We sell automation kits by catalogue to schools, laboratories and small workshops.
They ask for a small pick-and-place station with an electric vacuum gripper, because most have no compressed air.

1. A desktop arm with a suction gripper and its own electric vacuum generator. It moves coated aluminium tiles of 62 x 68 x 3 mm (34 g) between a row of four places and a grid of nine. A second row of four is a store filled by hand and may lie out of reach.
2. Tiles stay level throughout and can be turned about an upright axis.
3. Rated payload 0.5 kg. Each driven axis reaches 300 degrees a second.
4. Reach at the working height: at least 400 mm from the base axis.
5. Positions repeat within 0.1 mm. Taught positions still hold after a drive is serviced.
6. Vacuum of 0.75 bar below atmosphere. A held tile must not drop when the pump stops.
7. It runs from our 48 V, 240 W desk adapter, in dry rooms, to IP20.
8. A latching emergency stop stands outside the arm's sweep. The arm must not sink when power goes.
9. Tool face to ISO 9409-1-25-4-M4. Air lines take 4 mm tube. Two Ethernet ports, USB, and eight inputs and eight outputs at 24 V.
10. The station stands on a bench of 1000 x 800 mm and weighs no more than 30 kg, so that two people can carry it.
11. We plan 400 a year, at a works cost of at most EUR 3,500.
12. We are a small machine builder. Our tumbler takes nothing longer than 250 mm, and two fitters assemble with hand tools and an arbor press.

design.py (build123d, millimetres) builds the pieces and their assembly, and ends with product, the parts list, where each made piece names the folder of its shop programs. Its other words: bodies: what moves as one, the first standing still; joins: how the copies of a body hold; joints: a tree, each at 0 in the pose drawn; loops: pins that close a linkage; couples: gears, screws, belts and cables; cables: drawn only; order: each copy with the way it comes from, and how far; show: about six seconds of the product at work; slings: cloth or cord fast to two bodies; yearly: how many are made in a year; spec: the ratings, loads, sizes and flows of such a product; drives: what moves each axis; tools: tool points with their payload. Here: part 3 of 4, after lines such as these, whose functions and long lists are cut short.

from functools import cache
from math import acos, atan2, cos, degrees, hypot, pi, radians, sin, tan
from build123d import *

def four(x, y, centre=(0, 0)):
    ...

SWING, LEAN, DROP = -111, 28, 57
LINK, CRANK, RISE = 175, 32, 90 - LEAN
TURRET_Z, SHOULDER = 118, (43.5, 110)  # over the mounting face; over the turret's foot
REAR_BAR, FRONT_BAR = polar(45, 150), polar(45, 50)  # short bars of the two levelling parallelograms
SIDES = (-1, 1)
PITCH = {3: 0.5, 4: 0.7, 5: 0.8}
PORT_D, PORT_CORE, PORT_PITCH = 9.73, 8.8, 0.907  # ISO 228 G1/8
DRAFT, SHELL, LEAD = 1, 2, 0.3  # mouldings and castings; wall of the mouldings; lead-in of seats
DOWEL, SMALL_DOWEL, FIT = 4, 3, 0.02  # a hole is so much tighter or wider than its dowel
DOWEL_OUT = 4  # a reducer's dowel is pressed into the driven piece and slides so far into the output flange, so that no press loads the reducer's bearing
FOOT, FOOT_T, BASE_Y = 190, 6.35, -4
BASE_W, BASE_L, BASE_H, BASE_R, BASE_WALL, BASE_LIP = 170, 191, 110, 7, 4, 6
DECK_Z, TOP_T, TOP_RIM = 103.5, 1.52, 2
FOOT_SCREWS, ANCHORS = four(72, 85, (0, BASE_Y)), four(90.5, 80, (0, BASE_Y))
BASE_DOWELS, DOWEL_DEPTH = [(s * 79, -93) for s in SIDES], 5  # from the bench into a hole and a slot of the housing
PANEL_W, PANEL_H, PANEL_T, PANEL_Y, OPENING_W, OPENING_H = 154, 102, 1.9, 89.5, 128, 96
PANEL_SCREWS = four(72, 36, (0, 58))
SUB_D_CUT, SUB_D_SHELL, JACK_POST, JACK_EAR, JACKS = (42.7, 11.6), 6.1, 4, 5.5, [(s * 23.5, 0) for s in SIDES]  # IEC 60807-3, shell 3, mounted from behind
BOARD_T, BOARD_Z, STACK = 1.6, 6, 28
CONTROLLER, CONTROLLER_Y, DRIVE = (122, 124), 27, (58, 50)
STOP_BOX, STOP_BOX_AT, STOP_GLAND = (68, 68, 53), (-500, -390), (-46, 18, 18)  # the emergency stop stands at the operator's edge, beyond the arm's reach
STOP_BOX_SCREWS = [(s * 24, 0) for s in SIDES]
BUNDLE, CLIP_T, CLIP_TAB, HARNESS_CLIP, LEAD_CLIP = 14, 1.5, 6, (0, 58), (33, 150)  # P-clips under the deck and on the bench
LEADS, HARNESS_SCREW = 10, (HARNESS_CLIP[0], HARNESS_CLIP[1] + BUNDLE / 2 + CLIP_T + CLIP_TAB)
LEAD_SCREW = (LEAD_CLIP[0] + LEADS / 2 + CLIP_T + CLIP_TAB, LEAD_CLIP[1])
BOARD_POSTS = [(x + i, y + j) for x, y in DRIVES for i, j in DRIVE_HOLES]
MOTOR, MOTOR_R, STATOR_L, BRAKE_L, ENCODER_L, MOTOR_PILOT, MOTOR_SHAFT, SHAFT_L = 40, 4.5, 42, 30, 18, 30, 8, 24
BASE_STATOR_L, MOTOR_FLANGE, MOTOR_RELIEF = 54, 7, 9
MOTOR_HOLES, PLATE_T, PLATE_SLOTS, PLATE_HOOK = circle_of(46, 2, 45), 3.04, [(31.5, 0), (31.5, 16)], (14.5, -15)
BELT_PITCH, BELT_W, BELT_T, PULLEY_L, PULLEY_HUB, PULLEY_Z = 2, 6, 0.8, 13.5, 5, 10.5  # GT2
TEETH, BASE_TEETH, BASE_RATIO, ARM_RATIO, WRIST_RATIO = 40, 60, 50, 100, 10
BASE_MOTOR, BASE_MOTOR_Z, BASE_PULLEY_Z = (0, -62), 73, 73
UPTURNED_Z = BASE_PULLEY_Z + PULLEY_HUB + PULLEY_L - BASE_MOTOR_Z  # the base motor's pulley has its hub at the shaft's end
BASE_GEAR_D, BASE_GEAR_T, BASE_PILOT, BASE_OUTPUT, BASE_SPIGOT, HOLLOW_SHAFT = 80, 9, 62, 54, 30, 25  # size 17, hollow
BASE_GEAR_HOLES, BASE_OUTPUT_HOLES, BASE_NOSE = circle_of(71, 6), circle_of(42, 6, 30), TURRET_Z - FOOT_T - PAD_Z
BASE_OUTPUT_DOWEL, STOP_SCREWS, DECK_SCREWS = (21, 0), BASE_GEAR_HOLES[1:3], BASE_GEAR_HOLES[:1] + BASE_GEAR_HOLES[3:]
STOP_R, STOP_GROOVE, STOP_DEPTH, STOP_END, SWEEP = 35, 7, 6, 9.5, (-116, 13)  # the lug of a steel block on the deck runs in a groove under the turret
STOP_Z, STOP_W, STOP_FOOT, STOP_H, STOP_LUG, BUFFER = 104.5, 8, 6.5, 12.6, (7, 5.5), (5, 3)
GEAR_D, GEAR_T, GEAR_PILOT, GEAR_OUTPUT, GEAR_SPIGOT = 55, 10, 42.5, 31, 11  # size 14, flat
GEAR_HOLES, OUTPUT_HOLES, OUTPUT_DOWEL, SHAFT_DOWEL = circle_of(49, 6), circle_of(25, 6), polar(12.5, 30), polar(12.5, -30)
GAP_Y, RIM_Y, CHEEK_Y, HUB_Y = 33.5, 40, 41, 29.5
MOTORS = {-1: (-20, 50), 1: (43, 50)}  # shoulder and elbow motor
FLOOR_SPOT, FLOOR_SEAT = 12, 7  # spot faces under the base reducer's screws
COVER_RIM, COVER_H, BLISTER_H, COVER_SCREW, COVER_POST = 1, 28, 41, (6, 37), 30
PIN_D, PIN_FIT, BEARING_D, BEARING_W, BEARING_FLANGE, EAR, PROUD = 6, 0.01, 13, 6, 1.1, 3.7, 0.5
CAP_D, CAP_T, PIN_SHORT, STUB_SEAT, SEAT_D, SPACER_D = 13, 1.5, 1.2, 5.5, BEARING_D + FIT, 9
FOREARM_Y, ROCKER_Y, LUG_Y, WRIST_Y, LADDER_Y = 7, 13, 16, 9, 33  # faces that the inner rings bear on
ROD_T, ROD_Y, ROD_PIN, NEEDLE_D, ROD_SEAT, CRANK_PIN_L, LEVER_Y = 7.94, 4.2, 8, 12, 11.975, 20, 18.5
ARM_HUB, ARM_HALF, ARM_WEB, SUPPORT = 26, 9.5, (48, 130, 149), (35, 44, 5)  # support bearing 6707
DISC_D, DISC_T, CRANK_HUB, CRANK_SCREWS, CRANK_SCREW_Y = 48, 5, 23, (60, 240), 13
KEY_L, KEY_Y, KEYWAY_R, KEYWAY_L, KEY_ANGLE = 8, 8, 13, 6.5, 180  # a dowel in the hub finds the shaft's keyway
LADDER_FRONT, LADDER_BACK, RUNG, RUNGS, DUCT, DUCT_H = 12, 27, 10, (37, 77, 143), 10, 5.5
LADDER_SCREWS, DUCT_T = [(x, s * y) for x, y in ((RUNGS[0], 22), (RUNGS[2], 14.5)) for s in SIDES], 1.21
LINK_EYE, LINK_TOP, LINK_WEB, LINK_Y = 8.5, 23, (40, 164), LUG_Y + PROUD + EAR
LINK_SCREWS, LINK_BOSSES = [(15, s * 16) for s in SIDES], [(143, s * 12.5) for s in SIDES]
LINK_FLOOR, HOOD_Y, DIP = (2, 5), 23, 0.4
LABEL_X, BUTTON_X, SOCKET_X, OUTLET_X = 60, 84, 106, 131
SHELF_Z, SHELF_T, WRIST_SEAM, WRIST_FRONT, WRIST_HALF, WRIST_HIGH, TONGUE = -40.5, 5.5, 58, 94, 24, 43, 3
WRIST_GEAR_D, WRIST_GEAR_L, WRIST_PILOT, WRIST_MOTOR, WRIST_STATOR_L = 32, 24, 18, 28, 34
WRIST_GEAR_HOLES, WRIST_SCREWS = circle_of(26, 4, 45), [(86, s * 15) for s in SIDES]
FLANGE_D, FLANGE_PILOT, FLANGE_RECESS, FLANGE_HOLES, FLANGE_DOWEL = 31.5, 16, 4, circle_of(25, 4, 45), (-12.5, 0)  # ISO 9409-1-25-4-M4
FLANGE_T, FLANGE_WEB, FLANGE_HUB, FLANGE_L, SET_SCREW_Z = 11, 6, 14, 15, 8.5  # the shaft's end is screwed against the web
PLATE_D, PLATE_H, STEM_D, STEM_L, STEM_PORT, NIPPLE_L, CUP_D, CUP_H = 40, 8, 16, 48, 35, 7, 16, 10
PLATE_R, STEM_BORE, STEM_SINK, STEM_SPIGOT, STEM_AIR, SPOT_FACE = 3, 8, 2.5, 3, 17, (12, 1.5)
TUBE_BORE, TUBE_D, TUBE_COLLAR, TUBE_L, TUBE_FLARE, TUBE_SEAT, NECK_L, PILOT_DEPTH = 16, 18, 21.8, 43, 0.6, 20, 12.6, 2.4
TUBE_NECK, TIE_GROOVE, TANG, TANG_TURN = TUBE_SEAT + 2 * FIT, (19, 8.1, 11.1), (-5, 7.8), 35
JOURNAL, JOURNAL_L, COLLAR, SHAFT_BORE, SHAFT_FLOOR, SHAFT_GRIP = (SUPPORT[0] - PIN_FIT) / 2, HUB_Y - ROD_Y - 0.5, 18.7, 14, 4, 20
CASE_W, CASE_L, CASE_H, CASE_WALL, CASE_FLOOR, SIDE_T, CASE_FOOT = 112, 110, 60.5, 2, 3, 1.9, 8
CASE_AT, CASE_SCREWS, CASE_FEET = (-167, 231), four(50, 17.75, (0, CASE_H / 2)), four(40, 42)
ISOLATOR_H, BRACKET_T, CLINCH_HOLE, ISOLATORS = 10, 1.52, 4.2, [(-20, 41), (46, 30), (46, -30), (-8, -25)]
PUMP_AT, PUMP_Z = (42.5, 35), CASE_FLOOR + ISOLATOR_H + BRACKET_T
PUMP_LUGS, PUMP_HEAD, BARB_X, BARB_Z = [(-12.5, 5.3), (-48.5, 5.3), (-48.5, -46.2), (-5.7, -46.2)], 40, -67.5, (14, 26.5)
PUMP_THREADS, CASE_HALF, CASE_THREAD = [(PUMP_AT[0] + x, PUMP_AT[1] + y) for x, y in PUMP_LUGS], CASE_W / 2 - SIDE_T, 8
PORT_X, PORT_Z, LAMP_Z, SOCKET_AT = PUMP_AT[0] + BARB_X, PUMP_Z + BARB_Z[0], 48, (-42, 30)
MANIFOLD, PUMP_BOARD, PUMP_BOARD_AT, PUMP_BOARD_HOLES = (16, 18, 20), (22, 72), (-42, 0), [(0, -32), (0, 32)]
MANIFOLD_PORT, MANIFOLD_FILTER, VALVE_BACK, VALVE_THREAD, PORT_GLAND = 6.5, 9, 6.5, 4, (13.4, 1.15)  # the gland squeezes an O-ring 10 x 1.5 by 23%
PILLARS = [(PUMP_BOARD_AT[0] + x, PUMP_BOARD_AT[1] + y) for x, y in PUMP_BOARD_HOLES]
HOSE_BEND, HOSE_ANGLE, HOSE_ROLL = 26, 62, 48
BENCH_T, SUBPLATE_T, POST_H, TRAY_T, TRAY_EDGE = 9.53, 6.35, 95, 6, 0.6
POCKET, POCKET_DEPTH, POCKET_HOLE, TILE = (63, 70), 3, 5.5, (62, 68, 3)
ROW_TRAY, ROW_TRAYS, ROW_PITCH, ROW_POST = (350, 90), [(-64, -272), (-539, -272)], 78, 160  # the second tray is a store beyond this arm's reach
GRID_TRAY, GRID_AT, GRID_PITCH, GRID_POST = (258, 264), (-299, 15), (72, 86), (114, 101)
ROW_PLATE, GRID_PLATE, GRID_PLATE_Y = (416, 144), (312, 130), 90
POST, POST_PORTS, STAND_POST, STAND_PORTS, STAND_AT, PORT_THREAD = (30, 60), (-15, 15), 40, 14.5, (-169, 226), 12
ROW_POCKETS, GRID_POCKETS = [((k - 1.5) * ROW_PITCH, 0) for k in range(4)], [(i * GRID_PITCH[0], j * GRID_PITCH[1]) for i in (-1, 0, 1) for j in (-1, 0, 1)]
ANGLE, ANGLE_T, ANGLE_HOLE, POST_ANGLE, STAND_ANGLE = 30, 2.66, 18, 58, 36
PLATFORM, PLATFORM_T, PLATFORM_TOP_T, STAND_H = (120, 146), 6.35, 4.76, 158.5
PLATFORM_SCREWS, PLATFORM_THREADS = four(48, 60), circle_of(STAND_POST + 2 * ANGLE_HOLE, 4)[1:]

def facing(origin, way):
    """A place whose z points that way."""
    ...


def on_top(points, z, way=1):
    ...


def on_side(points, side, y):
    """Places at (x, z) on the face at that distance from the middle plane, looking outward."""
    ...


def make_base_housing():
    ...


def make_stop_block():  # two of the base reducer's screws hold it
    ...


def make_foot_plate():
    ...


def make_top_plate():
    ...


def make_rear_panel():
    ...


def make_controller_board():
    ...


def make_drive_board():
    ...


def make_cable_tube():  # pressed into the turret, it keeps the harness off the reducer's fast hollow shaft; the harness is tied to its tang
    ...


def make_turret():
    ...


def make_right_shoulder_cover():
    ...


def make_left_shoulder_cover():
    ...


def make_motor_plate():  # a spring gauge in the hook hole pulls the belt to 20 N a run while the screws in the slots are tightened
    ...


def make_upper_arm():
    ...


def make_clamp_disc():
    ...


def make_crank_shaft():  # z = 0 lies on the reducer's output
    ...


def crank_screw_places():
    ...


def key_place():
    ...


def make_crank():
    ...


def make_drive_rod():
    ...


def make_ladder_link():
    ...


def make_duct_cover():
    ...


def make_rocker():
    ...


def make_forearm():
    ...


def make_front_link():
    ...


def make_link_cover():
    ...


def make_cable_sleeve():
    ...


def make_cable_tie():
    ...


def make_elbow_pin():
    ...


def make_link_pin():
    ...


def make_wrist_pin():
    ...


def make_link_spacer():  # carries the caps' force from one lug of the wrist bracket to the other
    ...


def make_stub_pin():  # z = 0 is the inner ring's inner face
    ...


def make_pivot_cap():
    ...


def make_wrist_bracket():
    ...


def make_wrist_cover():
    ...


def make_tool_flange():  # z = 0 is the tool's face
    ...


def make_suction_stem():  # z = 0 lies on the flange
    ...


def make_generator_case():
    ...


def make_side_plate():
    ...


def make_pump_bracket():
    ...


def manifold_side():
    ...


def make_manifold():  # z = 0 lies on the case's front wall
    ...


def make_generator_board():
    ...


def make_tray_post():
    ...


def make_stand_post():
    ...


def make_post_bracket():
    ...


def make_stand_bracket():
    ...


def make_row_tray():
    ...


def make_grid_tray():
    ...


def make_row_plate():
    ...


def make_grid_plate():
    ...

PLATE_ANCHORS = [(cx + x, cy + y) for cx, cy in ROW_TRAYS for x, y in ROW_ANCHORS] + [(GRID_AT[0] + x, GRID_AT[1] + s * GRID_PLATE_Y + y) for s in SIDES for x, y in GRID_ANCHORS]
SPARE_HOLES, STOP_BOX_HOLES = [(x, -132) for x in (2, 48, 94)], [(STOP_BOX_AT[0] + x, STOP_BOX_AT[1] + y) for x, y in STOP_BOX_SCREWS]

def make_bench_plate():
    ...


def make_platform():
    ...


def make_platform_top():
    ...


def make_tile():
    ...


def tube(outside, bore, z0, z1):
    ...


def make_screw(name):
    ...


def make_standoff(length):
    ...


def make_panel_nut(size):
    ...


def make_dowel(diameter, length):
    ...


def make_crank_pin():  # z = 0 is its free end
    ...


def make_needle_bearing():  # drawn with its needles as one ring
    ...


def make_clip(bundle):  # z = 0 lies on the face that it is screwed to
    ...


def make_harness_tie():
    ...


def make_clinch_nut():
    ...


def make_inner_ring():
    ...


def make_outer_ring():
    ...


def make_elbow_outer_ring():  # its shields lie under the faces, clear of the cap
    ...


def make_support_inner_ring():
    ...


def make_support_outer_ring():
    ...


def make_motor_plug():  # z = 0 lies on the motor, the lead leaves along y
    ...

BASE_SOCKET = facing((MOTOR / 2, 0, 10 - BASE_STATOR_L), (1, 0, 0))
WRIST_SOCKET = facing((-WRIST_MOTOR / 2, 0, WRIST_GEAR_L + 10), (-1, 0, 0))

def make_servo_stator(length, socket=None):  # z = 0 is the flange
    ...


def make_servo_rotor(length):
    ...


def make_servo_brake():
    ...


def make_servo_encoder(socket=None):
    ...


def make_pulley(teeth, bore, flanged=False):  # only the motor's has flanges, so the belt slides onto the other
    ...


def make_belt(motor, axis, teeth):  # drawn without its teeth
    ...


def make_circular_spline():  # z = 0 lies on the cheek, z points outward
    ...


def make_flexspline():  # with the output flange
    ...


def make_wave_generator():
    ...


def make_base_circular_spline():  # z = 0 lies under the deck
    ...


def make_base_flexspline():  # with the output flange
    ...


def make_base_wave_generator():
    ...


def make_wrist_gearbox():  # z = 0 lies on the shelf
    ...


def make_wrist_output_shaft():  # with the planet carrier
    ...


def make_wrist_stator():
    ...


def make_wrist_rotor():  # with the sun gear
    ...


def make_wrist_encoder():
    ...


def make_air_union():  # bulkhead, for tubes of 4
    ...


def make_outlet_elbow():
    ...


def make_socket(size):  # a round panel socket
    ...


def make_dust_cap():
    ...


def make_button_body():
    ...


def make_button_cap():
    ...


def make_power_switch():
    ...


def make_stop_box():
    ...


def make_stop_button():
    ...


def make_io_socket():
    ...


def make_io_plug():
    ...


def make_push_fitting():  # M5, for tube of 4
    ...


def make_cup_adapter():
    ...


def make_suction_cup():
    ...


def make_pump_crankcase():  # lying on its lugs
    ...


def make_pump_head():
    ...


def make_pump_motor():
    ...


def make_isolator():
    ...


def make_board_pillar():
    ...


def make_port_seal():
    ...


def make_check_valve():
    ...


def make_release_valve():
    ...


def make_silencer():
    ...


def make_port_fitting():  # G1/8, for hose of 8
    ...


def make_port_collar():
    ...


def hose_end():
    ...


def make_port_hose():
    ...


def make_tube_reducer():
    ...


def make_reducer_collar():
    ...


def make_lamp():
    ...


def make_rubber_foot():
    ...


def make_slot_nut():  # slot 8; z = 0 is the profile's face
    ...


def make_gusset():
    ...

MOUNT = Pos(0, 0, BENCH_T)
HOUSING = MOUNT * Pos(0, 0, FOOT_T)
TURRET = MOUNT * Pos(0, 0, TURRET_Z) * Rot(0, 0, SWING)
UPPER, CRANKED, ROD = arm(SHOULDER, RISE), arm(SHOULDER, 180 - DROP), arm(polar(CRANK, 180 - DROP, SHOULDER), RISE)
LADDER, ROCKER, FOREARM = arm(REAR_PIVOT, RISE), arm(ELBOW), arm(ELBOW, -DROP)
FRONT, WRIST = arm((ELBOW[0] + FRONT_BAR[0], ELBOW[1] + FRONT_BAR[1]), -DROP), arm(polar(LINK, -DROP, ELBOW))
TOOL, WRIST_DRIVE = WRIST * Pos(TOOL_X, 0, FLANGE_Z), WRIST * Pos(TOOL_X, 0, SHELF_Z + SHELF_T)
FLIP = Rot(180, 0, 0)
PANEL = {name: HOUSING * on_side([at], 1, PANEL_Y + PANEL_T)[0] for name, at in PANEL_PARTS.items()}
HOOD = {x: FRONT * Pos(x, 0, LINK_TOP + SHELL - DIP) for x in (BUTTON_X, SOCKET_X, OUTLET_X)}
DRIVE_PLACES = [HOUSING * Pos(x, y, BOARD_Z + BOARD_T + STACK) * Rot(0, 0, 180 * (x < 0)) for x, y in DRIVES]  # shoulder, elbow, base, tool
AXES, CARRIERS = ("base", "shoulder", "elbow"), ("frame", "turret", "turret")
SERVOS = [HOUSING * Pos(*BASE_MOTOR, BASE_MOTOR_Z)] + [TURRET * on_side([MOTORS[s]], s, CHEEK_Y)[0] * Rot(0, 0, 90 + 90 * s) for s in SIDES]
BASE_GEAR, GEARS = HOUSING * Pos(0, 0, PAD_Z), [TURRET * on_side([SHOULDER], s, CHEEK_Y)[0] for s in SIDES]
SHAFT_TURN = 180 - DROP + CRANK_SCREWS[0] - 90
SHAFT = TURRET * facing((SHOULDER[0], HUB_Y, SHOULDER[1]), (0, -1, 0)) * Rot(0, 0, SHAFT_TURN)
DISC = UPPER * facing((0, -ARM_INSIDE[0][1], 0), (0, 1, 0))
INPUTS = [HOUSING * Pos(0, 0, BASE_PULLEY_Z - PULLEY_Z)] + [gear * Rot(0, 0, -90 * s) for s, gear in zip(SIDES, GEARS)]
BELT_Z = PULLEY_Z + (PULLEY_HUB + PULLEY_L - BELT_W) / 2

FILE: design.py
MOTOR_PULLEYS, DRIVEN_PULLEYS = [SERVOS[0] * Pos(0, 0, UPTURNED_Z) * FLIP] + [servo * Pos(0, 0, PULLEY_Z) for servo in SERVOS[1:]], [place * Pos(0, 0, PULLEY_Z) for place in INPUTS]
ENCODERS = [servo * Pos(0, 0, -STATOR_L - BRAKE_L) * FLIP for servo in SERVOS[1:]]
PLUGS = [SERVOS[0] * BASE_SOCKET, *[encoder * Pos(0, 0, ENCODER_L) for encoder in ENCODERS], WRIST_DRIVE * WRIST_SOCKET]
CABLE_TUBE, CRANK_PIN = TURRET * Pos(0, 0, PILOT_DEPTH) * Rot(0, 0, TANG_TURN), CRANKED * facing((CRANK, -ROD_Y, 0), (0, 1, 0))

# Pivots: place of each bearing, the body of its pin, the body of its outer ring
PIVOTS = [(frame * on_side([at], s, y)[0], inner, outer) for frame, at, y, inner, outer in [
    (LADDER, (0, 0), LADDER_Y, "ladder", "turret"), (ROCKER, REAR_BAR, ROCKER_Y, "rocker", "ladder"),
    (ROCKER, (0, 0), ROCKER_Y, "forearm", "upper arm"), (WRIST, (0, 0), WRIST_Y, "forearm", "wrist"),
    (FRONT, (0, 0), LUG_Y, "rocker", "front link"), (FRONT, (LINK, 0), LUG_Y, "wrist", "front link"),
    (ROCKER, (0, 0), FOREARM_Y, "forearm", "rocker")] for s in SIDES]
ELBOW_PIVOTS, LIGHT_PIVOTS = PIVOTS[4:6], PIVOTS[:4] + PIVOTS[6:]

STAND = Pos(*STAND_AT, BENCH_T + STAND_H)
CASE = Pos(*CASE_AT, BENCH_T + STAND_H + PLATFORM_T + PLATFORM_TOP_T + CASE_FOOT)
PUMP, PORT = CASE * Pos(*PUMP_AT, PUMP_Z), CASE * on_side([(PORT_X, PORT_Z)], -1, CASE_L / 2)[0]
BLOCK, HOSE, INLET = PORT * Pos(0, 0, -CASE_WALL), PORT * Rot(0, 0, -HOSE_ROLL), CASE * on_side([SOCKET_AT], 1, CASE_L / 2)[0]
VALVE = BLOCK * manifold_side()
BARBS = [PUMP * place for place in on_side([(BARB_X, z) for z in BARB_Z], -1, PUMP_HEAD)]
SIDE_PLATES = [CASE * Plane((s * CASE_HALF, 0, 0), (0, s, 0), (s, 0, 0)).location for s in SIDES]

DECK, TRAY_Z = BENCH_T + SUBPLATE_T, BENCH_T + SUBPLATE_T + POST_H
POSTS = [Pos(x + s * ROW_POST, y, DECK) * Rot(0, 0, 90 + 90 * s) for x, y in ROW_TRAYS for s in SIDES] + [Pos(x, y, DECK) * Rot(0, 0, 180 * (x > GRID_AT[0])) for x, y in four(*GRID_POST, GRID_AT)]
POST_ANGLES = [post * Pos(POST[0] / 2, 0, 0) for post in POSTS]
STAND_ANGLES = [STAND * Rot(0, 0, angle) * Pos(STAND_POST / 2, 0, 0) * FLIP for angle in (180, 270, 90)]
ANGLE_SCREWS = [(angle, y) for angle in POST_ANGLES for y in POST_PORTS] + [(angle, 0) for angle in STAND_ANGLES]


def on(body, frame, places=(Location(),)):
    return [(body, frame * place) for place in places]


def up(z):
    return [Pos(0, 0, z)]


PLACES = {
    "Bench plate": on("frame", Location()),
    "Row plate": on("frame", MOUNT, on_top(ROW_TRAYS, 0)),
    "Grid plate": [("frame", MOUNT * Pos(GRID_AT[0], GRID_AT[1] + s * GRID_PLATE_Y) * Rot(0, 0, 90 - 90 * s)) for s in SIDES],
    "Plate screw": on("frame", Location(), on_top(PLATE_ANCHORS, DECK)),
    "Tray post": on("frame", Location(), POSTS),
    "Post bracket": on("frame", Location(), POST_ANGLES),
    # Four spare nuts stand unscrewed at the foot of two posts' slots
    "Slot nut": [("frame", angle * facing((0, y, ANGLE_HOLE), (1, 0, 0))) for angle, y in ANGLE_SCREWS] + [("frame", POSTS[k] * facing((-POST[0] / 2, y, 10), (-1, 0, 0))) for k in (0, 5) for y in POST_PORTS],
    "Slot screw": [("frame", angle * facing((ANGLE_T, y, ANGLE_HOLE), (1, 0, 0))) for angle, y in ANGLE_SCREWS],
    "Bracket screw": [("frame", angle * Pos(ANGLE_HOLE, y, ANGLE_T)) for angle, y in ANGLE_SCREWS],
    "Row tray": on("frame", Location(), on_top(ROW_TRAYS, TRAY_Z)),
    "Grid tray": on("frame", Pos(*GRID_AT, TRAY_Z)),
    "Tray screw": [("frame", post * Pos(0, y, POST_H + TRAY_T)) for post in POSTS for y in POST_PORTS],
    "Tile": [("frame", Pos(*ROW_TRAYS[tray], TRAY_Z + TRAY_T - POCKET_DEPTH) * Pos(*ROW_POCKETS[k])) for tray, k in ((0, 2), (0, 3), (1, 3))] + on("tool", TOOL * Rot(0, 0, -SWING), up(-STEM_L - NIPPLE_L - CUP_H - TILE[2])),
    "Stand post": on("frame", Pos(*STAND_AT, BENCH_T)),
    "Stand screw": on("frame", Location(), on_top(four(STAND_PORTS, STAND_PORTS, STAND_AT), 0, -1)),
    "Stand bracket": on("frame", Location(), STAND_ANGLES[:2]),
    "Gusset": on("frame", Location(), STAND_ANGLES[2:]),
    "Platform": on("frame", STAND),
    "Platform top": on("frame", STAND, up(PLATFORM_T)),
    "Platform screw": on("frame", STAND, on_top(PLATFORM_SCREWS, 0, -1)),

    "Generator case": on("frame", CASE),
    "Side plate": on("frame", Location(), SIDE_PLATES),
    "Side plate screw": [("frame", plate * place) for plate in SIDE_PLATES for place in on_top(CASE_SCREWS, SIDE_T)],
    "Rubber foot": on("frame", CASE, on_top(CASE_FEET, 0)),
    "Isolator": on("frame", CASE, on_top(ISOLATORS, CASE_FLOOR)),
    "Pump bracket": on("frame", CASE, up(CASE_FLOOR + ISOLATOR_H)),
    "Clinch nut": on("frame", CASE, on_top(PUMP_THREADS, CASE_FLOOR + ISOLATOR_H, -1)),
    "Pump crankcase": on("frame", PUMP),
    "Pump head": on("frame", PUMP),
    "Pump motor": on("frame", PUMP),
    "Pump screw": on("frame", PUMP, on_top(PUMP_LUGS, 2)) + on("frame", CASE, on_top(ISOLATORS, PUMP_Z)),
    "Floor screw": on("frame", CASE, on_top(ISOLATORS + PILLARS, 0, -1)),
    "Manifold": on("frame", BLOCK),
    "Port seal": on("frame", BLOCK, up(-PORT_GLAND[1] / 2)),
    "Filter": on("frame", BLOCK, up(-MANIFOLD_FILTER)),
    "Check valve": on("frame", BLOCK * Pos(0, 0, -MANIFOLD[2]) * FLIP),
    "Release valve": on("frame", VALVE),
    "Pump hose": [("frame", barb * Pos(0, 0, z)) for barb, z in zip(BARBS, (2, 1))],
    "Silencer": on("frame", BARBS[1], up(20)),
    "Port fitting": on("frame", PORT),
    "Port collar": on("frame", PORT),
    "Port hose": on("frame", HOSE),
    "Tube reducer": on("frame", HOSE * hose_end()),
    "Reducer collar": on("frame", HOSE * hose_end()),
    "Lamp": on("frame", CASE, on_side([(PORT_X, LAMP_Z)], -1, CASE_L / 2)),
    "Generator socket": on("frame", INLET),
    "Generator socket nut": on("frame", INLET * Pos(0, 0, -CASE_WALL) * FLIP),
    "Board pillar": on("frame", CASE, on_top(PILLARS, CASE_FLOOR)),
    "Generator board": on("frame", CASE * Pos(*PUMP_BOARD_AT, CASE_FLOOR + 8)),

    "Foot plate": on("frame", MOUNT),
    "Anchor screw": on("frame", MOUNT, on_top(ANCHORS, FOOT_T)),
    "Foot screw": on("frame", MOUNT, on_top(FOOT_SCREWS, 0, -1)),
    "Base housing": on("frame", HOUSING),
    "Bench dowel": on("frame", Location(), on_top(BASE_DOWELS, 0)),
    "Stop block": on("frame", HOUSING, up(STOP_Z)),
    "Stop buffer": on("frame", HOUSING, [facing((s * STOP_LUG[0] / 2, STOP_R, STOP_Z + STOP_H - BUFFER[0] / 2 - 0.2), (s, 0, 0)) for s in SIDES]),
    "Stop screw": on("frame", BASE_GEAR, on_top(STOP_SCREWS, -BASE_GEAR_T, -1)),
    "Harness clip": on("frame", HOUSING * on_top([HARNESS_CLIP], DECK_Z, -1)[0] * Rot(0, 0, -90)),
    "Lead clip": on("frame", MOUNT, on_top([LEAD_CLIP], 0)),
    "Clip screw": on("frame", HOUSING, on_top([HARNESS_SCREW], DECK_Z - CLIP_T, -1)) + on("frame", MOUNT, on_top([LEAD_SCREW], CLIP_T)),
    "Top plate": on("frame", HOUSING, up(BASE_H - TOP_T)),
    "Rear panel": on("frame", HOUSING * facing((0, PANEL_Y + PANEL_T, 0), (0, -1, 0))),
    "Panel screw": on("frame", HOUSING, on_side(PANEL_SCREWS, 1, PANEL_Y + PANEL_T)),
    "Jack post": on("frame", PANEL["io"], on_top(JACKS, 0)),
    "Jack screw": on("frame", PANEL["io"], on_top(JACKS, JACK_POST + JACK_EAR)),
    "Air union": on("frame", PANEL["air"]) + on("front link", HOOD[OUTLET_X]),
    "Panel nut": on("frame", PANEL["air"] * Pos(0, 0, -PANEL_T) * FLIP) + on("front link", FRONT, on_top([(OUTLET_X, 0), (SOCKET_X, 0)], LINK_TOP, -1)),
    "Power socket": on("frame", PANEL["power"]),
    "Power socket nut": on("frame", PANEL["power"] * Pos(0, 0, -PANEL_T) * FLIP),
    "Power switch": on("frame", PANEL["switch"]),
    "IO socket": on("frame", PANEL["io"], up(-PANEL_T)),
    "IO plug": on("frame", PANEL["io"], up(-PANEL_T)),
    "Stop box": on("frame", MOUNT, on_top([STOP_BOX_AT], 0)),
    "Stop button": on("frame", MOUNT, on_top([STOP_BOX_AT], STOP_BOX[2])),
    "Stop box screw": on("frame", Location(), on_top(STOP_BOX_HOLES, 0, -1)),
    "Board spacer": on("frame", HOUSING, on_top(BOARD_POSTS, 0)),
    "Controller board": on("frame", HOUSING * Pos(0, CONTROLLER_Y, BOARD_Z)),
    "Board standoff": on("frame", HOUSING, on_top(BOARD_POSTS, BOARD_Z + BOARD_T)),
    "Drive board": on("frame", Location(), DRIVE_PLACES),
    "Board screw": on("frame", HOUSING, on_top(BOARD_POSTS, BOARD_Z + 2 * BOARD_T + STACK)) + on("frame", CASE, on_top(PILLARS, CASE_FLOOR + 8 + BOARD_T)),

    "Base circular spline": on("frame", BASE_GEAR),
    "Base flexspline": on("turret", BASE_GEAR * Rot(0, 0, SWING)),
    "Base wave generator": on("base input", BASE_GEAR),
    "Cable tube": on("turret", CABLE_TUBE),
    "Harness tie": on("turret", CABLE_TUBE),
    "Base reducer screw": on("frame", BASE_GEAR, on_top(DECK_SCREWS, -BASE_GEAR_T, -1)) + on("turret", TURRET, on_top(BASE_OUTPUT_HOLES, FLOOR_SEAT)),
    "Dowel": on("turret", TURRET, on_top([BASE_OUTPUT_DOWEL], -DOWEL_OUT)) + on("tool", TOOL, on_top([FLANGE_DOWEL], -6)),
    "Base pulley": on("base input", DRIVEN_PULLEYS[0]),
    "Base belt": on("frame", INPUTS[0], up(BELT_Z)),
    "Base servo stator": on("frame", SERVOS[0]),
    "Base servo rotor": on("base rotor", SERVOS[0]),
    "Base servo encoder": on("frame", SERVOS[0] * Pos(0, 0, -BASE_STATOR_L) * FLIP),
    "Servo stator": on("turret", Location(), SERVOS[1:]),
    "Servo rotor": [(axis + " rotor", servo) for axis, servo in zip(AXES[1:], SERVOS[1:])],
    "Servo brake": [("turret", servo * Pos(0, 0, -STATOR_L)) for servo in SERVOS[1:]],
    "Servo encoder": on("turret", Location(), ENCODERS),
    "Motor plug": list(zip((*CARRIERS, "wrist"), PLUGS)),
    "Motor plate": list(zip(CARRIERS, SERVOS)),
    "Motor screw": [(body, servo * place) for body, servo in zip(CARRIERS, SERVOS) for place in on_top(MOTOR_HOLES, PLATE_T)],
    "Tension screw": on("frame", SERVOS[0], on_top(PLATE_SLOTS, 0, -1)) + [("turret", servo * place) for servo in SERVOS[1:] for place in on_top(PLATE_SLOTS, PLATE_T)],
    "Motor pulley": [(axis + " rotor", place) for axis, place in zip(AXES, MOTOR_PULLEYS)],
    "Reducer pulley": [(axis + " input", place) for axis, place in zip(AXES[1:], DRIVEN_PULLEYS[1:])],
    "Pulley set screw": [(axis + body, place * facing((bore / 2 + 3.5, 0, PULLEY_HUB / 2), (1, 0, 0))) for axis, motor, driven in zip(AXES, MOTOR_PULLEYS, DRIVEN_PULLEYS)
                         for body, place, bore in ((" rotor", motor, MOTOR_SHAFT), (" input", driven, HOLLOW_SHAFT if axis == "base" else MOTOR_SHAFT))],
    "Shoulder belt": on("turret", TURRET * facing((0, -CHEEK_Y - BELT_Z, 0), (0, -1, 0))),
    "Elbow belt": on("turret", TURRET * facing((0, CHEEK_Y + BELT_Z + BELT_W, 0), (0, -1, 0))),
    "Circular spline": on("turret", Location(), GEARS),
    "Flexspline": [("upper arm", GEARS[0] * Rot(0, 0, RISE)), ("crank", GEARS[1] * Rot(0, 0, -SHAFT_TURN))],
    "Wave generator": [(axis + " input", place) for axis, place in zip(AXES[1:], INPUTS[1:])],
    "Reducer screw": [("turret", gear * place) for gear in GEARS for place in on_top(GEAR_HOLES, GEAR_T)],

    "Turret": on("turret", TURRET),
    "Right shoulder cover": on("turret", TURRET, on_side([(0, 0)], -1, RIM_Y)),
    "Left shoulder cover": on("turret", TURRET, on_side([(0, 0)], 1, RIM_Y)),
    "Cover standoff": [("turret", TURRET * on_side([COVER_SCREW], s, CHEEK_Y)[0]) for s in SIDES],
    "Cover screw": [("turret", TURRET * on_side([COVER_SCREW], s, CHEEK_Y + COVER_POST + SHELL)[0]) for s in SIDES],
    "Upper arm": on("upper arm", UPPER),
    "Reducer dowel": on("upper arm", UPPER * facing((OUTPUT_DOWEL[0], -HUB_Y - DOWEL_OUT, OUTPUT_DOWEL[1]), (0, 1, 0))) + on("crank", SHAFT, on_top([SHAFT_DOWEL], -DOWEL_OUT)),
    "Clamp disc": on("upper arm", DISC),
    "Clamp disc screw": on("upper arm", DISC, on_top(OUTPUT_HOLES, DISC_T)),

    "Support outer ring": on("upper arm", UPPER, on_side([(0, 0)], 1, HUB_Y - PROUD - SUPPORT[2])),
    "Support inner ring": on("crank", UPPER, on_side([(0, 0)], 1, HUB_Y - PROUD - SUPPORT[2])),
    "Crank shaft": on("crank", SHAFT),
    "Crank shaft screw": on("crank", SHAFT, on_top(OUTPUT_HOLES, SHAFT_GRIP)),
    "Crank": on("crank", CRANKED),
    "Crank screw": on("crank", CRANKED, crank_screw_places()),
    "Crank key": on("crank", CRANKED * key_place(), up(-KEY_L)),
    "Crank pin": on("crank", CRANK_PIN),
    "Crank pin washer": on("crank", CRANK_PIN * FLIP),
    "Crank pin screw": on("crank", CRANK_PIN * FLIP, up(1.2)),
    "Drive rod": on("rod", ROD * facing((0, ROD_T / 2, 0), (0, -1, 0))),
    "Needle bearing": on("rod", ROD, on_side([(0, 0), (LINK, 0)], -1, 0)),
    "Tail pin": on("forearm", FOREARM, on_side([(-CRANK, 0)], 1, -FOREARM_Y)),
    "Ladder link": on("ladder", LADDER),
    "Duct cover": on("ladder", LADDER, up(LADDER_BACK)),
    "Duct screw": on("ladder", LADDER, on_top(LADDER_SCREWS, LADDER_BACK + DUCT_T)),
    "Rocker": on("rocker", ROCKER),
    "Cable sleeve": on("rocker", ROCKER),  # it is fast to ladder and front link, and bends between them; carried by the rocker
    "Forearm": on("forearm", FOREARM),
    "Front link": on("front link", FRONT),
    "Cable tie": on("front link", FRONT),
    "Link cover": on("front link", FRONT),
    "Link cover screw": on("front link", FRONT, on_top(LINK_SCREWS, LINK_TOP + SHELL - 0.7)),
    "Boss screw": on("front link", FRONT, on_top(LINK_BOSSES, LINK_FLOOR[0], -1)),
    "Button body": on("front link", HOOD[BUTTON_X]),
    "Button cap": on("front link", HOOD[BUTTON_X]),
    "Button nut": on("front link", FRONT, on_top([(BUTTON_X, 0)], LINK_TOP, -1)),
    "Tool socket": on("front link", HOOD[SOCKET_X]),
    "Dust cap": on("front link", HOOD[SOCKET_X]),
    "Outlet elbow": on("front link", HOOD[OUTLET_X], up(11)),
    "Inner ring": [(inner, place) for place, inner, _ in LIGHT_PIVOTS],
    "Outer ring": [(outer, place) for place, _, outer in LIGHT_PIVOTS],
    "Elbow inner ring": [(inner, place) for place, inner, _ in ELBOW_PIVOTS],
    "Elbow outer ring": [(outer, place) for place, _, outer in ELBOW_PIVOTS],
    "Stub pin": [(inner, place) for place, inner, _ in PIVOTS[:4]],
    "Pivot cap": [(inner, place * Pos(0, 0, BEARING_W)) for place, inner, _ in PIVOTS[:-2]],
    "Pivot screw": [(inner, place * Pos(0, 0, BEARING_W + CAP_T)) for place, inner, _ in PIVOTS[:-2]],
    "Elbow pin": on("forearm", ROCKER, on_side([(0, 0)], 1, 0)),
    "Wrist pin": on("forearm", WRIST, on_side([(0, 0)], 1, 0)),
    "Link pin": on("rocker", FRONT, on_side([(0, 0)], 1, 0)) + on("wrist", FRONT, on_side([(LINK, 0)], 1, 0)),
    "Link spacer": on("wrist", FRONT, on_side([(LINK, 0)], 1, 0)),

    "Wrist bracket": on("wrist", WRIST),
    "Wrist cover": on("wrist", WRIST),
    "Wrist cover screw": on("wrist", WRIST, on_top(WRIST_SCREWS, -WRIST_HIGH + 0.25, -1)),
    "Wrist gearbox": on("wrist", WRIST_DRIVE),
    "Wrist stator": on("wrist", WRIST_DRIVE),
    "Wrist encoder": on("wrist", WRIST_DRIVE, up(WRIST_GEAR_L + WRIST_STATOR_L)),
    "Wrist rotor": on("tool rotor", WRIST_DRIVE),
    "Wrist output shaft": on("tool", WRIST_DRIVE),
    "Wrist gearbox screw": on("wrist", WRIST_DRIVE, on_top(WRIST_GEAR_HOLES, -SHELF_T, -1)),
    "Tool flange": on("tool", TOOL),
    "Flange set screw": on("tool", TOOL, [facing((13.5, 0, SET_SCREW_Z), (1, 0, 0)), facing((0, -14, SET_SCREW_Z), (0, -1, 0))]),
    "Flange end screw": on("tool", TOOL, on_top([(0, 0)], FLANGE_RECESS, -1)),
    "Suction stem": on("tool", TOOL),
    "Stem screw": on("tool", TOOL, on_top(FLANGE_HOLES, STEM_SINK - PLATE_H, -1)),
    "Stem fitting": on("tool", TOOL, on_side([(0, -STEM_PORT)], -1, STEM_D / 2 - SPOT_FACE[1])),
    "Cup adapter": on("tool", TOOL, up(-STEM_L)),
    "Mesh screen": on("tool", TOOL, up(4 - STEM_L)),
    "Suction cup": on("tool", TOOL, up(-STEM_L - NIPPLE_L)),
}

# Set screws, and the screws of pivots, motors, reducers, crank and tool, go in with medium thread lock
SCREWS = {
    "Plate screw": "ISO7380 M5x12", "Slot screw": "ISO7380 M5x8", "Bracket screw": "ISO7380 M5x8", "Tray screw": "ISO10642 M5x16", "Stand screw": "ISO10642 M5x16",
    "Platform screw": "ISO4762 M3x10", "Side plate screw": "ISO7380 M3x8", "Pump screw": "ISO7380 M3x6", "Floor screw": "ISO7380 M3x6", "Anchor screw": "ISO4762 M4x14",
    "Foot screw": "ISO10642 M4x14", "Panel screw": "ISO7380 M3x6", "Board screw": "ISO7380 M3x6", "Base reducer screw": "ISO4762 M4x16", "Motor screw": "ISO7380 M3x8",
    "Tension screw": "ISO4762 M4x10", "Pulley set screw": "ISO4026 M3x4", "Reducer screw": "ISO4762 M3x16", "Cover screw": "ISO4762 M3x8", "Clamp disc screw": "ISO10642 M3x16",
    "Crank shaft screw": "ISO4762 M3x25", "Crank screw": "ISO10642 M4x14", "Duct screw": "ISO7380 M3x6", "Link cover screw": "ISO7380 M3x6", "Boss screw": "TAPPING 2.9x9.5",
    "Pivot screw": "ISO10642 M3x8", "Wrist cover screw": "ISO7380 M3x6", "Wrist gearbox screw": "ISO10642 M3x10", "Flange set screw": "ISO4026 M3x10", "Stem screw": "ISO7380 M4x12",
    "Flange end screw": "ISO10642 M3x8", "Crank pin screw": "ISO7380 M5x8", "Stop screw": "ISO4762 M4x20", "Clip screw": "ISO7380 M4x6", "Jack screw": "ISO4762 M3x8", "Stop box screw": "ISO10642 M4x16",
}


def copies(name, piece=None):
    return [place * (piece or make_screw(SCREWS[name])) for _, place in PLACES[name]]


if __name__ == "__main__":
    assembly = Compound(children=[
        *copies("Bench plate", make_bench_plate()),  # Bench plate
        *copies("Row plate", make_row_plate()),  # Row plate
        *copies("Grid plate", make_grid_plate()),  # Grid plate
        *copies("Plate screw"),  # Plate screw
        *copies("Tray post", make_tray_post()),  # Tray post
        *copies("Post bracket", make_post_bracket()),  # Post bracket
        *copies("Slot nut", make_slot_nut()),  # Slot nut
        *copies("Slot screw"),  # Slot screw
        *copies("Bracket screw"),  # Bracket screw
        *copies("Row tray", make_row_tray()),  # Row tray
        *copies("Grid tray", make_grid_tray()),  # Grid tray
        *copies("Tray screw"),  # Tray screw
        *copies("Tile", make_tile()),  # Tile
        *copies("Stand post", make_stand_post()),  # Stand post
        *copies("Stand screw"),  # Stand screw
        *copies("Stand bracket", make_stand_bracket()),  # Stand bracket
        *copies("Gusset", make_gusset()),  # Gusset
        *copies("Platform", make_platform()),  # Platform
        *copies("Platform top", make_platform_top()),  # Platform top
        *copies("Platform screw"),  # Platform screw
        *copies("Generator case", make_generator_case()),  # Generator case
        *copies("Side plate", make_side_plate()),  # Side plate
        *copies("Side plate screw"),  # Side plate screw
        *copies("Rubber foot", make_rubber_foot()),  # Rubber foot
        *copies("Isolator", make_isolator()),  # Isolator
        *copies("Pump bracket", make_pump_bracket()),  # Pump bracket
        *copies("Clinch nut", make_clinch_nut()),  # Clinch nut
        *copies("Pump crankcase", make_pump_crankcase()),  # Pump crankcase
        *copies("Pump head", make_pump_head()),  # Pump head
        *copies("Pump motor", make_pump_motor()),  # Pump motor
        *copies("Pump screw"),  # Pump screw
        *copies("Floor screw"),  # Floor screw
        *copies("Manifold", make_manifold()),  # Manifold
        *copies("Port seal", make_port_seal()),  # Port seal
        *copies("Filter", tube(8.5, 0, 0, 3)),  # Filter
        *copies("Check valve", make_check_valve()),  # Check valve
        *copies("Release valve", make_release_valve()),  # Release valve
        *copies("Pump hose", tube(9, 6, 0, 19)),  # Pump hose
        *copies("Silencer", make_silencer()),  # Silencer
        *copies("Port fitting", make_port_fitting()),  # Port fitting
        *copies("Port collar", make_port_collar()),  # Port collar
        *copies("Port hose", make_port_hose()),  # Port hose
        *copies("Tube reducer", make_tube_reducer()),  # Tube reducer
        *copies("Reducer collar", make_reducer_collar()),  # Reducer collar
        *copies("Lamp", make_lamp()),  # Lamp
        *copies("Generator socket", make_socket(8)),  # Generator socket
        *copies("Generator socket nut", make_panel_nut(8)),  # Generator socket nut
        *copies("Board pillar", make_board_pillar()),  # Board pillar
        *copies("Generator board", make_generator_board()),  # Generator board
        *copies("Foot plate", make_foot_plate()),  # Foot plate
        *copies("Anchor screw"),  # Anchor screw
        *copies("Foot screw"),  # Foot screw
        *copies("Base housing", make_base_housing()),  # Base housing
        *copies("Bench dowel", make_dowel(DOWEL, 20)),  # Bench dowel
        *copies("Stop block", make_stop_block()),  # Stop block
        *copies("Stop buffer", tube(BUFFER[0], 0, 0, BUFFER[1])),  # Stop buffer
        *copies("Stop screw"),  # Stop screw
        *copies("Harness clip", make_clip(BUNDLE)),  # Harness clip
        *copies("Lead clip", make_clip(LEADS)),  # Lead clip
        *copies("Clip screw"),  # Clip screw
        *copies("Top plate", make_top_plate()),  # Top plate
        *copies("Rear panel", make_rear_panel()),  # Rear panel
        *copies("Panel screw"),  # Panel screw
        *copies("Jack post", make_standoff(JACK_POST)),  # Jack post
        *copies("Jack screw"),  # Jack screw
        *copies("Air union", make_air_union()),  # Air union
        *copies("Panel nut", make_panel_nut(10)),  # Panel nut
        *copies("Power socket", make_socket(16)),  # Power socket
        *copies("Power socket nut", make_panel_nut(16)),  # Power socket nut
        *copies("Power switch", make_power_switch()),  # Power switch
        *copies("IO socket", make_io_socket()),  # IO socket
        *copies("IO plug", make_io_plug()),  # IO plug
        *copies("Stop box", make_stop_box()),  # Stop box
        *copies("Stop button", make_stop_button()),  # Stop button
        *copies("Stop box screw"),  # Stop box screw
        *copies("Board spacer", make_standoff(BOARD_Z)),  # Board spacer
        *copies("Controller board", make_controller_board()),  # Controller board
        *copies("Board standoff", make_standoff(STACK)),  # Board standoff
        *copies("Drive board", make_drive_board()),  # Drive board
        *copies("Board screw"),  # Board screw
        *copies("Base circular spline", make_base_circular_spline()),  # Base circular spline
        *copies("Base flexspline", make_base_flexspline()),  # Base flexspline
        *copies("Base wave generator", make_base_wave_generator()),  # Base wave generator
        *copies("Cable tube", make_cable_tube()),  # Cable tube
        *copies("Harness tie", make_harness_tie()),  # Harness tie
        *copies("Base reducer screw"),  # Base reducer screw
        *copies("Dowel", make_dowel(DOWEL, 10)),  # Dowel
        *copies("Base pulley", make_pulley(BASE_TEETH, HOLLOW_SHAFT)),  # Base pulley
        *copies("Base belt", make_belt(BASE_MOTOR, (0, 0), BASE_TEETH)),  # Base belt
        *copies("Base servo stator", make_servo_stator(BASE_STATOR_L, BASE_SOCKET)),  # Base servo stator
        *copies("Base servo rotor", make_servo_rotor(BASE_STATOR_L)),  # Base servo rotor
        *copies("Base servo encoder", make_servo_encoder()),  # Base servo encoder
        *copies("Servo stator", make_servo_stator(STATOR_L)),  # Servo stator
        *copies("Servo rotor", make_servo_rotor(STATOR_L)),  # Servo rotor
        *copies("Servo brake", make_servo_brake()),  # Servo brake
        *copies("Servo encoder", make_servo_encoder(Pos(0, 0, ENCODER_L))),  # Servo encoder
        *copies("Motor plug", make_motor_plug()),  # Motor plug
        *copies("Motor plate", make_motor_plate()),  # Motor plate
        *copies("Motor screw"),  # Motor screw
        *copies("Tension screw"),  # Tension screw
        *copies("Motor pulley", make_pulley(TEETH, MOTOR_SHAFT, flanged=True)),  # Motor pulley
        *copies("Reducer pulley", make_pulley(TEETH, MOTOR_SHAFT)),  # Reducer pulley
        *copies("Pulley set screw"),  # Pulley set screw
        *copies("Shoulder belt", make_belt(MOTORS[-1], SHOULDER, TEETH)),  # Shoulder belt
        *copies("Elbow belt", make_belt(MOTORS[1], SHOULDER, TEETH)),  # Elbow belt
        *copies("Circular spline", make_circular_spline()),  # Circular spline
        *copies("Flexspline", make_flexspline()),  # Flexspline
        *copies("Wave generator", make_wave_generator()),  # Wave generator
        *copies("Reducer screw"),  # Reducer screw
        *copies("Turret", make_turret()),  # Turret
        *copies("Right shoulder cover", make_right_shoulder_cover()),  # Right shoulder cover
        *copies("Left shoulder cover", make_left_shoulder_cover()),  # Left shoulder cover
        *copies("Cover standoff", make_standoff(COVER_POST)),  # Cover standoff
        *copies("Cover screw"),  # Cover screw
        *copies("Upper arm", make_upper_arm()),  # Upper arm
        *copies("Reducer dowel", make_dowel(SMALL_DOWEL, 10)),  # Reducer dowel
        *copies("Clamp disc", make_clamp_disc()),  # Clamp disc
        *copies("Clamp disc screw"),  # Clamp disc screw
        *copies("Support outer ring", make_support_outer_ring()),  # Support outer ring
        *copies("Support inner ring", make_support_inner_ring()),  # Support inner ring
        *copies("Crank shaft", make_crank_shaft()),  # Crank shaft
        *copies("Crank shaft screw"),  # Crank shaft screw
        *copies("Crank", make_crank()),  # Crank
        *copies("Crank screw"),  # Crank screw
        *copies("Crank key", make_dowel(DOWEL, KEY_L)),  # Crank key
        *copies("Crank pin", make_crank_pin()),  # Crank pin
        *copies("Crank pin washer", tube(15, 5.3, 0, 1.2)),  # Crank pin washer
        *copies("Crank pin screw"),  # Crank pin screw
        *copies("Drive rod", make_drive_rod()),  # Drive rod
        *copies("Needle bearing", make_needle_bearing()),  # Needle bearing
        *copies("Tail pin", make_dowel(ROD_PIN, 2 * FOREARM_Y)),  # Tail pin
        *copies("Ladder link", make_ladder_link()),  # Ladder link
        *copies("Duct cover", make_duct_cover()),  # Duct cover
        *copies("Duct screw"),  # Duct screw
        *copies("Rocker", make_rocker()),  # Rocker
        *copies("Cable sleeve", make_cable_sleeve()),  # Cable sleeve
        *copies("Forearm", make_forearm()),  # Forearm
        *copies("Front link", make_front_link()),  # Front link
        *copies("Cable tie", make_cable_tie()),  # Cable tie
        *copies("Link cover", make_link_cover()),  # Link cover
        *copies("Link cover screw"),  # Link cover screw
        *copies("Boss screw"),  # Boss screw
        *copies("Button body", make_button_body()),  # Button body
        *copies("Button cap", make_button_cap()),  # Button cap
        *copies("Button nut", make_panel_nut(12)),  # Button nut
        *copies("Tool socket", make_socket(10)),  # Tool socket
        *copies("Dust cap", make_dust_cap()),  # Dust cap
        *copies("Outlet elbow", make_outlet_elbow()),  # Outlet elbow
        *copies("Inner ring", make_inner_ring()),  # Inner ring
        *copies("Outer ring", make_outer_ring()),  # Outer ring
        *copies("Elbow inner ring", make_inner_ring()),  # Elbow inner ring
        *copies("Elbow outer ring", make_elbow_outer_ring()),  # Elbow outer ring
        *copies("Stub pin", make_stub_pin()),  # Stub pin
        *copies("Pivot cap", make_pivot_cap()),  # Pivot cap
        *copies("Pivot screw"),  # Pivot screw
        *copies("Elbow pin", make_elbow_pin()),  # Elbow pin
        *copies("Wrist pin", make_wrist_pin()),  # Wrist pin
        *copies("Link pin", make_link_pin()),  # Link pin
        *copies("Link spacer", make_link_spacer()),  # Link spacer
        *copies("Wrist bracket", make_wrist_bracket()),  # Wrist bracket
        *copies("Wrist cover", make_wrist_cover()),  # Wrist cover
        *copies("Wrist cover screw"),  # Wrist cover screw
        *copies("Wrist gearbox", make_wrist_gearbox()),  # Wrist gearbox
        *copies("Wrist stator", make_wrist_stator()),  # Wrist stator
        *copies("Wrist encoder", make_wrist_encoder()),  # Wrist encoder
        *copies("Wrist rotor", make_wrist_rotor()),  # Wrist rotor
        *copies("Wrist output shaft", make_wrist_output_shaft()),  # Wrist output shaft
        *copies("Wrist gearbox screw"),  # Wrist gearbox screw
        *copies("Tool flange", make_tool_flange()),  # Tool flange
        *copies("Flange set screw"),  # Flange set screw
        *copies("Flange end screw"),  # Flange end screw
        *copies("Suction stem", make_suction_stem()),  # Suction stem
        *copies("Stem screw"),  # Stem screw
        *copies("Stem fitting", make_push_fitting()),  # Stem fitting
        *copies("Cup adapter", make_cup_adapter()),  # Cup adapter
        *copies("Mesh screen", tube(3.6, 0, 0, 0.4)),  # Mesh screen
        *copies("Suction cup", make_suction_cup()),  # Suction cup
    ])


# What each piece is

DARK, LIGHT, BLACK, BENCH_GREY = "#3a3b3e paint", "#cfccc2 paint", "#141414 paint", "#3c3c40 paint"
PLATE, EXTRUSION, SHEET, STEEL = "aluminium 6061-T6", "aluminium 6063-T6", "aluminium 5052-H32", "stainless steel"
MADE = {
    "Bench plate": (PLATE, BENCH_GREY), "Row plate": (PLATE, BENCH_GREY), "Grid plate": (PLATE, BENCH_GREY), "Tray post": (EXTRUSION, BLACK), "Stand post": (EXTRUSION, BLACK),
    "Post bracket": ("stainless steel 304", STEEL), "Stand bracket": ("stainless steel 304", STEEL), "Platform": (PLATE, BLACK), "Platform top": (PLATE, BLACK),
    "Row tray": ("acetal (POM)", "#ebeae4 plastic"), "Grid tray": ("acetal (POM)", "#ebeae4 plastic"),
    "Generator case": (EXTRUSION, BLACK), "Side plate": (SHEET, "#571a24 paint"), "Pump bracket": ("steel DC01", "zinc steel"), "Manifold": (PLATE, "aluminium"),
    "Generator board": ("FR4", "green plastic"), "Controller board": ("FR4", "green plastic"), "Drive board": ("FR4", "green plastic"),
    "Foot plate": (PLATE, BLACK), "Base housing": ("aluminium A356", LIGHT), "Top plate": (SHEET, "#55565a paint"), "Rear panel": (SHEET, DARK),
    "Cable tube": (PLATE, "aluminium"), "Motor plate": ("steel DC01", "zinc steel"), "Turret": ("aluminium A356", LIGHT),
    "Right shoulder cover": ("ABS", "#1e1e1e plastic"), "Left shoulder cover": ("ABS", "#1e1e1e plastic"),
    "Upper arm": (PLATE, "#1c1c1e paint"), "Clamp disc": (PLATE, "aluminium"), "Crank shaft": ("aluminium 7075-T6", "aluminium"), "Crank": (PLATE, "#484848 paint"),
    "Drive rod": (PLATE, "#1c1c1e paint"), "Ladder link": (PLATE, "#b4b3ad paint"), "Duct cover": (SHEET, BLACK),
    "Rocker": (PLATE, DARK), "Forearm": (PLATE, DARK), "Front link": (PLATE, DARK), "Link cover": ("ABS", "#cfccc2 plastic"),
    "Stub pin": ("stainless steel 303", STEEL), "Elbow pin": ("alloy steel 42CrMo4", "blackened steel"), **{name: ("stainless steel 303", STEEL) for name in ("Wrist pin", "Link pin", "Pivot cap")},
    "Wrist bracket": (PLATE, LIGHT), "Wrist cover": ("ABS", "#cfccc2 plastic"), "Tool flange": (PLATE, "aluminium"), "Suction stem": (PLATE, "aluminium"),
    "Stop block": ("steel C45", "blackened steel"), "Link spacer": ("stainless steel 303", STEEL),
}
BRIGHT_SCREWS = ("Plate screw", "Slot screw", "Bracket screw", "Tray screw", "Side plate screw", "Link cover screw", "Pivot screw", "Stem screw", "Wrist cover screw")


def thread(male, d, z0, z1, pitch=None, at=((0, 0),)):
    return [{"male": male, "d": d, "pitch": pitch or PITCH[d], "from": [x, y, z0], "to": [x, y, z1]} for x, y in at]


def set_screw_thread(bore):
    return [{"male": False, "d": 3, "pitch": PITCH[3], "from": [bore / 2 + 4.5, 0, PULLEY_HUB / 2], "to": [bore / 2, 0, PULLEY_HUB / 2]}]


def bought(name, finish, grams, threads=None, **more):
    return {"bought": name, "finish": finish, "grams": grams, **({"threads": threads} if threads else {}), **more}


PUMP_UNIT = "diaphragm vacuum pump 24 V 8 W, 4.8 l/min, -75 kPa"
ENCODER = "17-bit multi-turn absolute encoder that needs no cell"
SERVO_UNIT = f"servo motor 40 mm, 48 V 100 W, 0.32 Nm, 0.1 Nm/A, 4200 rpm at most, with {ENCODER}"
BRAKED_UNIT = f"servo motor 40 mm, 48 V 50 W, 0.16 Nm, 0.07 Nm/A, 6000 rpm at most, with {ENCODER}, and 24 V holding brake of 0.32 Nm"
BASE_UNIT, GEAR_UNIT = (f"strain wave reducer size {size}, {ratio}:1, with input bearings and crossed roller bearing" for size, ratio in (("17, hollow shaft", BASE_RATIO), ("14, flat", ARM_RATIO)))
WRIST_UNIT = "servo motor 28 mm, 48 V 20 W, with multi-turn absolute encoder and planetary gearbox 10:1"
PIVOT_UNIT, SUPPORT_UNIT = "flanged ball bearing F686ZZ 6 x 13 x 5, with extended inner ring 6 wide", "ball bearing 6707-2RS 35 x 44 x 5"
ELBOW_UNIT = "flanged ball bearing F606ZZ 6 x 17 x 6"
PORT_UNIT, REDUCER_UNIT, BUTTON_UNIT = "push-in fitting G1/8 with sealing ring, for hose of 8", "push-in fitting for tube of 4, with barb for hose of 8", "push button M12, 24 V 1 A, momentary"
ADAPTER_UNIT, STOP_UNIT = "suction cup adapter M5 with sealing washer and mesh screen", "emergency stop button 40 in its box, latching, two opening contacts, 24 V 3 A"
NICKEL, PLASTIC, BLUE, RUBBER = "nickel", "black plastic", "#2848a8 plastic", "black rubber"
BOUGHT = {
    "Tile": bought("work piece: coated aluminium tile 62 x 68 x 3", "#6f727a paint", 34, prop=True),
    "Slot nut": bought("slot nut 8, M5", "zinc steel", 9, thread(False, 5, -0.4, -6.6)),
    "Gusset": bought("die-cast corner bracket 52 x 30 x 28", BLACK, 24),
    "Rubber foot": bought("rubber foot 15 x 8 with stud M3", RUBBER, 2, thread(True, 3, 0, CASE_FLOOR)),
    "Isolator": bought("rubber buffer 8 x 10, M3 inside at both ends", RUBBER, 1.5, thread(False, 3, 0, 3.6) + thread(False, 3, ISOLATOR_H, ISOLATOR_H - 5)),
    "Pump crankcase": bought(PUMP_UNIT, PLASTIC, 45), "Pump head": bought(PUMP_UNIT, "#d8d4c4 plastic", 15), "Pump motor": bought(PUMP_UNIT, "zinc steel", 130),
    "Filter": bought("sintered filter disc 8.5 x 3, 40 um", "brass", 0.9),
    "Check valve": bought("check valve M5 with sealing washer, and barb for hose of 6", NICKEL, 4, thread(True, 5, 0, -3.5)),
    "Release valve": bought("solenoid valve 2/2, M5 with sealing washer, 24 V 1 W, shut without current", PLASTIC, 9, thread(True, 5, 0, -3.5)),
    "Pump hose": bought("silicone hose 6 x 9", "clear", 1, material="silicone"),
    "Silencer": bought("porous exhaust silencer with barb for hose of 6", "#e4e4e0 plastic", 1),
    "Port fitting": bought(PORT_UNIT, NICKEL, 8, thread(True, PORT_D, 0, -7.5, PORT_PITCH)), "Port collar": bought(PORT_UNIT, BLUE, 0.5),
    "Port hose": bought("polyurethane hose 8 x 5.5", "#24262c plastic", 2, material="TPU"),
    "Tube reducer": bought(REDUCER_UNIT, BLUE, 1.5), "Reducer collar": bought(REDUCER_UNIT, "#e4e4e0 plastic", 0.5),
    "Lamp": bought("indicator LED, red, 2 V 10 mA, in a ribbed push-in holder for a hole of 5", "#ff4030 plastic", 0.5),
    "Generator socket": bought("panel socket M8, 4 poles, 30 V 4 A", NICKEL, 5, thread(True, 8, 0, -9, 0.5)),
    "Generator socket nut": bought("panel nut M8 x 0.5", NICKEL, 1, thread(False, 8, 0, 2.5, 0.5)),
    "Board pillar": bought("threaded spacer M3 x 8", "brass", 0.8, thread(False, 3, 0, 8)),
    "Air union": bought("bulkhead push-in union M10 for tubes of 4", NICKEL, 9, thread(True, 10, 0, -12, 0.75)),
    "Panel nut": bought("panel nut M10 x 0.75", NICKEL, 1.3, thread(False, 10, 0, 2.5, 0.75)),
    "Power socket": bought("panel socket M16, 2 poles, 60 V 10 A", NICKEL, 16, thread(True, 16, 0, -9, 1)),
    "Power socket nut": bought("panel nut M16 x 1", NICKEL, 2.3, thread(False, 16, 0, 2.5, 1)),
    "Power switch": {"bought": "SWITCH rocker"}, "Clinch nut": {"bought": "CLINCH M3"}, "Port seal": {"bought": "ORING 10x1.5", "material": "rubber NBR"},
    **{name: {"bought": f"ISO2338 {d}x{length}"} for name, d, length in (("Bench dowel", DOWEL, 20), ("Dowel", DOWEL, 10), ("Reducer dowel", SMALL_DOWEL, 10), ("Crank key", DOWEL, KEY_L))},
    "Crank pin": bought("dowel pin ISO 8735 8 x 20, hardened and ground, with thread M5", "steel", 6.5, thread(False, 5, 0, 8)), "Crank pin washer": bought("washer ISO 7093 5.3 x 15 x 1.2", "zinc steel", 1.4),
    "Tail pin": bought("dowel pin ISO 8734 8 x 14, hardened and ground", "steel", 5.5), "Needle bearing": bought("drawn cup needle bearing HK0808 8 x 12 x 8, greased", "steel", 2.7),
    "Stop buffer": bought("polyurethane buffer 5 x 3, self-adhesive", RUBBER, 0.1, material="rubber PU"),
    "Harness clip": bought(f"cushioned P-clip {BUNDLE}", RUBBER, 4), "Lead clip": bought(f"cushioned P-clip {LEADS}", RUBBER, 3),
    "Harness tie": bought("cable tie 2.5 x 100", PLASTIC, 0.3, material="PA6", flexible=True),
    "Motor plug": bought("hybrid motor plug, angled, keyed and latching, 9 poles, 60 V 8 A", PLASTIC, 5),
    "Stop box": bought(STOP_UNIT, "#e0b818 plastic", 105, thread(False, 4, 0, 8, at=STOP_BOX_SCREWS)), "Stop button": bought(STOP_UNIT, "#b02018 plastic", 25),
    "IO socket": bought("D-sub socket, 25 poles, with nuts M3", NICKEL, 12, thread(False, 3, 0, -3, at=JACKS)),
    "IO plug": bought("D-sub plug, 25 poles, with hood", "#a9a7a0 plastic", 38),
    **{name: bought(f"standoff M3 x {length}, male and female", "brass", round(0.19 * length + 0.3, 1), thread(True, 3, 0, -6) + thread(False, 3, length, max(length - 8, 1)))
       for name, length in (("Board spacer", BOARD_Z), ("Board standoff", STACK), ("Cover standoff", COVER_POST), ("Jack post", JACK_POST))},
    "Base circular spline": bought(BASE_UNIT, "steel", 380), "Base wave generator": bought(BASE_UNIT, "steel", 110),
    "Base flexspline": bought(BASE_UNIT, "steel", 190, thread(False, 4, BASE_NOSE, BASE_NOSE - 10.5, at=BASE_OUTPUT_HOLES)),
    "Circular spline": bought(GEAR_UNIT, "steel", 150), "Wave generator": bought(GEAR_UNIT, "steel", 45),
    "Flexspline": bought(GEAR_UNIT, "steel", 60, thread(False, 3, HUB_Y - CHEEK_Y, HUB_Y - CHEEK_Y + 7, at=OUTPUT_HOLES)),
    "Base servo stator": bought(SERVO_UNIT, BLACK, 320, thread(False, 3, 0, -7, at=MOTOR_HOLES)), "Base servo rotor": bought(SERVO_UNIT, "steel", 120), "Base servo encoder": bought(SERVO_UNIT, PLASTIC, 35),
    "Servo stator": bought(BRAKED_UNIT, BLACK, 240, thread(False, 3, 0, -7, at=MOTOR_HOLES)), "Servo rotor": bought(BRAKED_UNIT, "steel", 85),
    "Servo brake": bought(BRAKED_UNIT, BLACK, 190), "Servo encoder": bought(BRAKED_UNIT, PLASTIC, 35),
    "Base pulley": bought(f"timing pulley GT2, {BASE_TEETH} teeth, bore {HOLLOW_SHAFT}, without flanges", "aluminium", 19, set_screw_thread(HOLLOW_SHAFT)),
    "Motor pulley": bought(f"timing pulley GT2, {TEETH} teeth, bore {MOTOR_SHAFT}, with flanges", "aluminium", 13, set_screw_thread(MOTOR_SHAFT)),
    "Reducer pulley": bought(f"timing pulley GT2, {TEETH} teeth, bore {MOTOR_SHAFT}, without flanges", "aluminium", 12, set_screw_thread(MOTOR_SHAFT)),
    **{axis + " belt": bought(f"timing belt GT2, 6 wide, {length} long", RUBBER, 2, material="rubber CR") for axis, length in (("Base", 224), ("Shoulder", 254), ("Elbow", 200))},
    "Support outer ring": bought(SUPPORT_UNIT, "steel", 8), "Support inner ring": bought(SUPPORT_UNIT, "steel", 7),
    "Inner ring": bought(PIVOT_UNIT, STEEL, 1.1), "Outer ring": bought(PIVOT_UNIT, STEEL, 2),
    "Elbow inner ring": bought(ELBOW_UNIT, STEEL, 1.1), "Elbow outer ring": bought(ELBOW_UNIT, STEEL, 5.4),
    "Cable sleeve": bought("flat wrap-around cable sleeve 20 x 5.5, woven", "#181818 plastic", 5, material="fabric"), "Cable tie": bought("cable tie 2.5 x 100", PLASTIC, 0.3, material="PA6", flexible=True),
    "Button body": bought(BUTTON_UNIT, PLASTIC, 6, thread(True, 12, 0, -10, 0.75)), "Button cap": bought(BUTTON_UNIT, "#dcdad2 plastic", 1),
    "Button nut": bought("panel nut M12 x 0.75", NICKEL, 1.6, thread(False, 12, 0, 2.5, 0.75)),
    "Tool socket": bought("panel socket M10, 6 poles, 30 V 2 A", NICKEL, 7, thread(True, 10, 0, -9, 0.75)),
    "Dust cap": bought("dust cap for a socket of 10", RUBBER, 1.5, material="rubber NBR"),
    "Outlet elbow": bought("plug-in elbow for tube of 4", PLASTIC, 2),
    "Wrist gearbox": bought(WRIST_UNIT, "steel", 75, thread(False, 3, 0, 6, at=WRIST_GEAR_HOLES)),
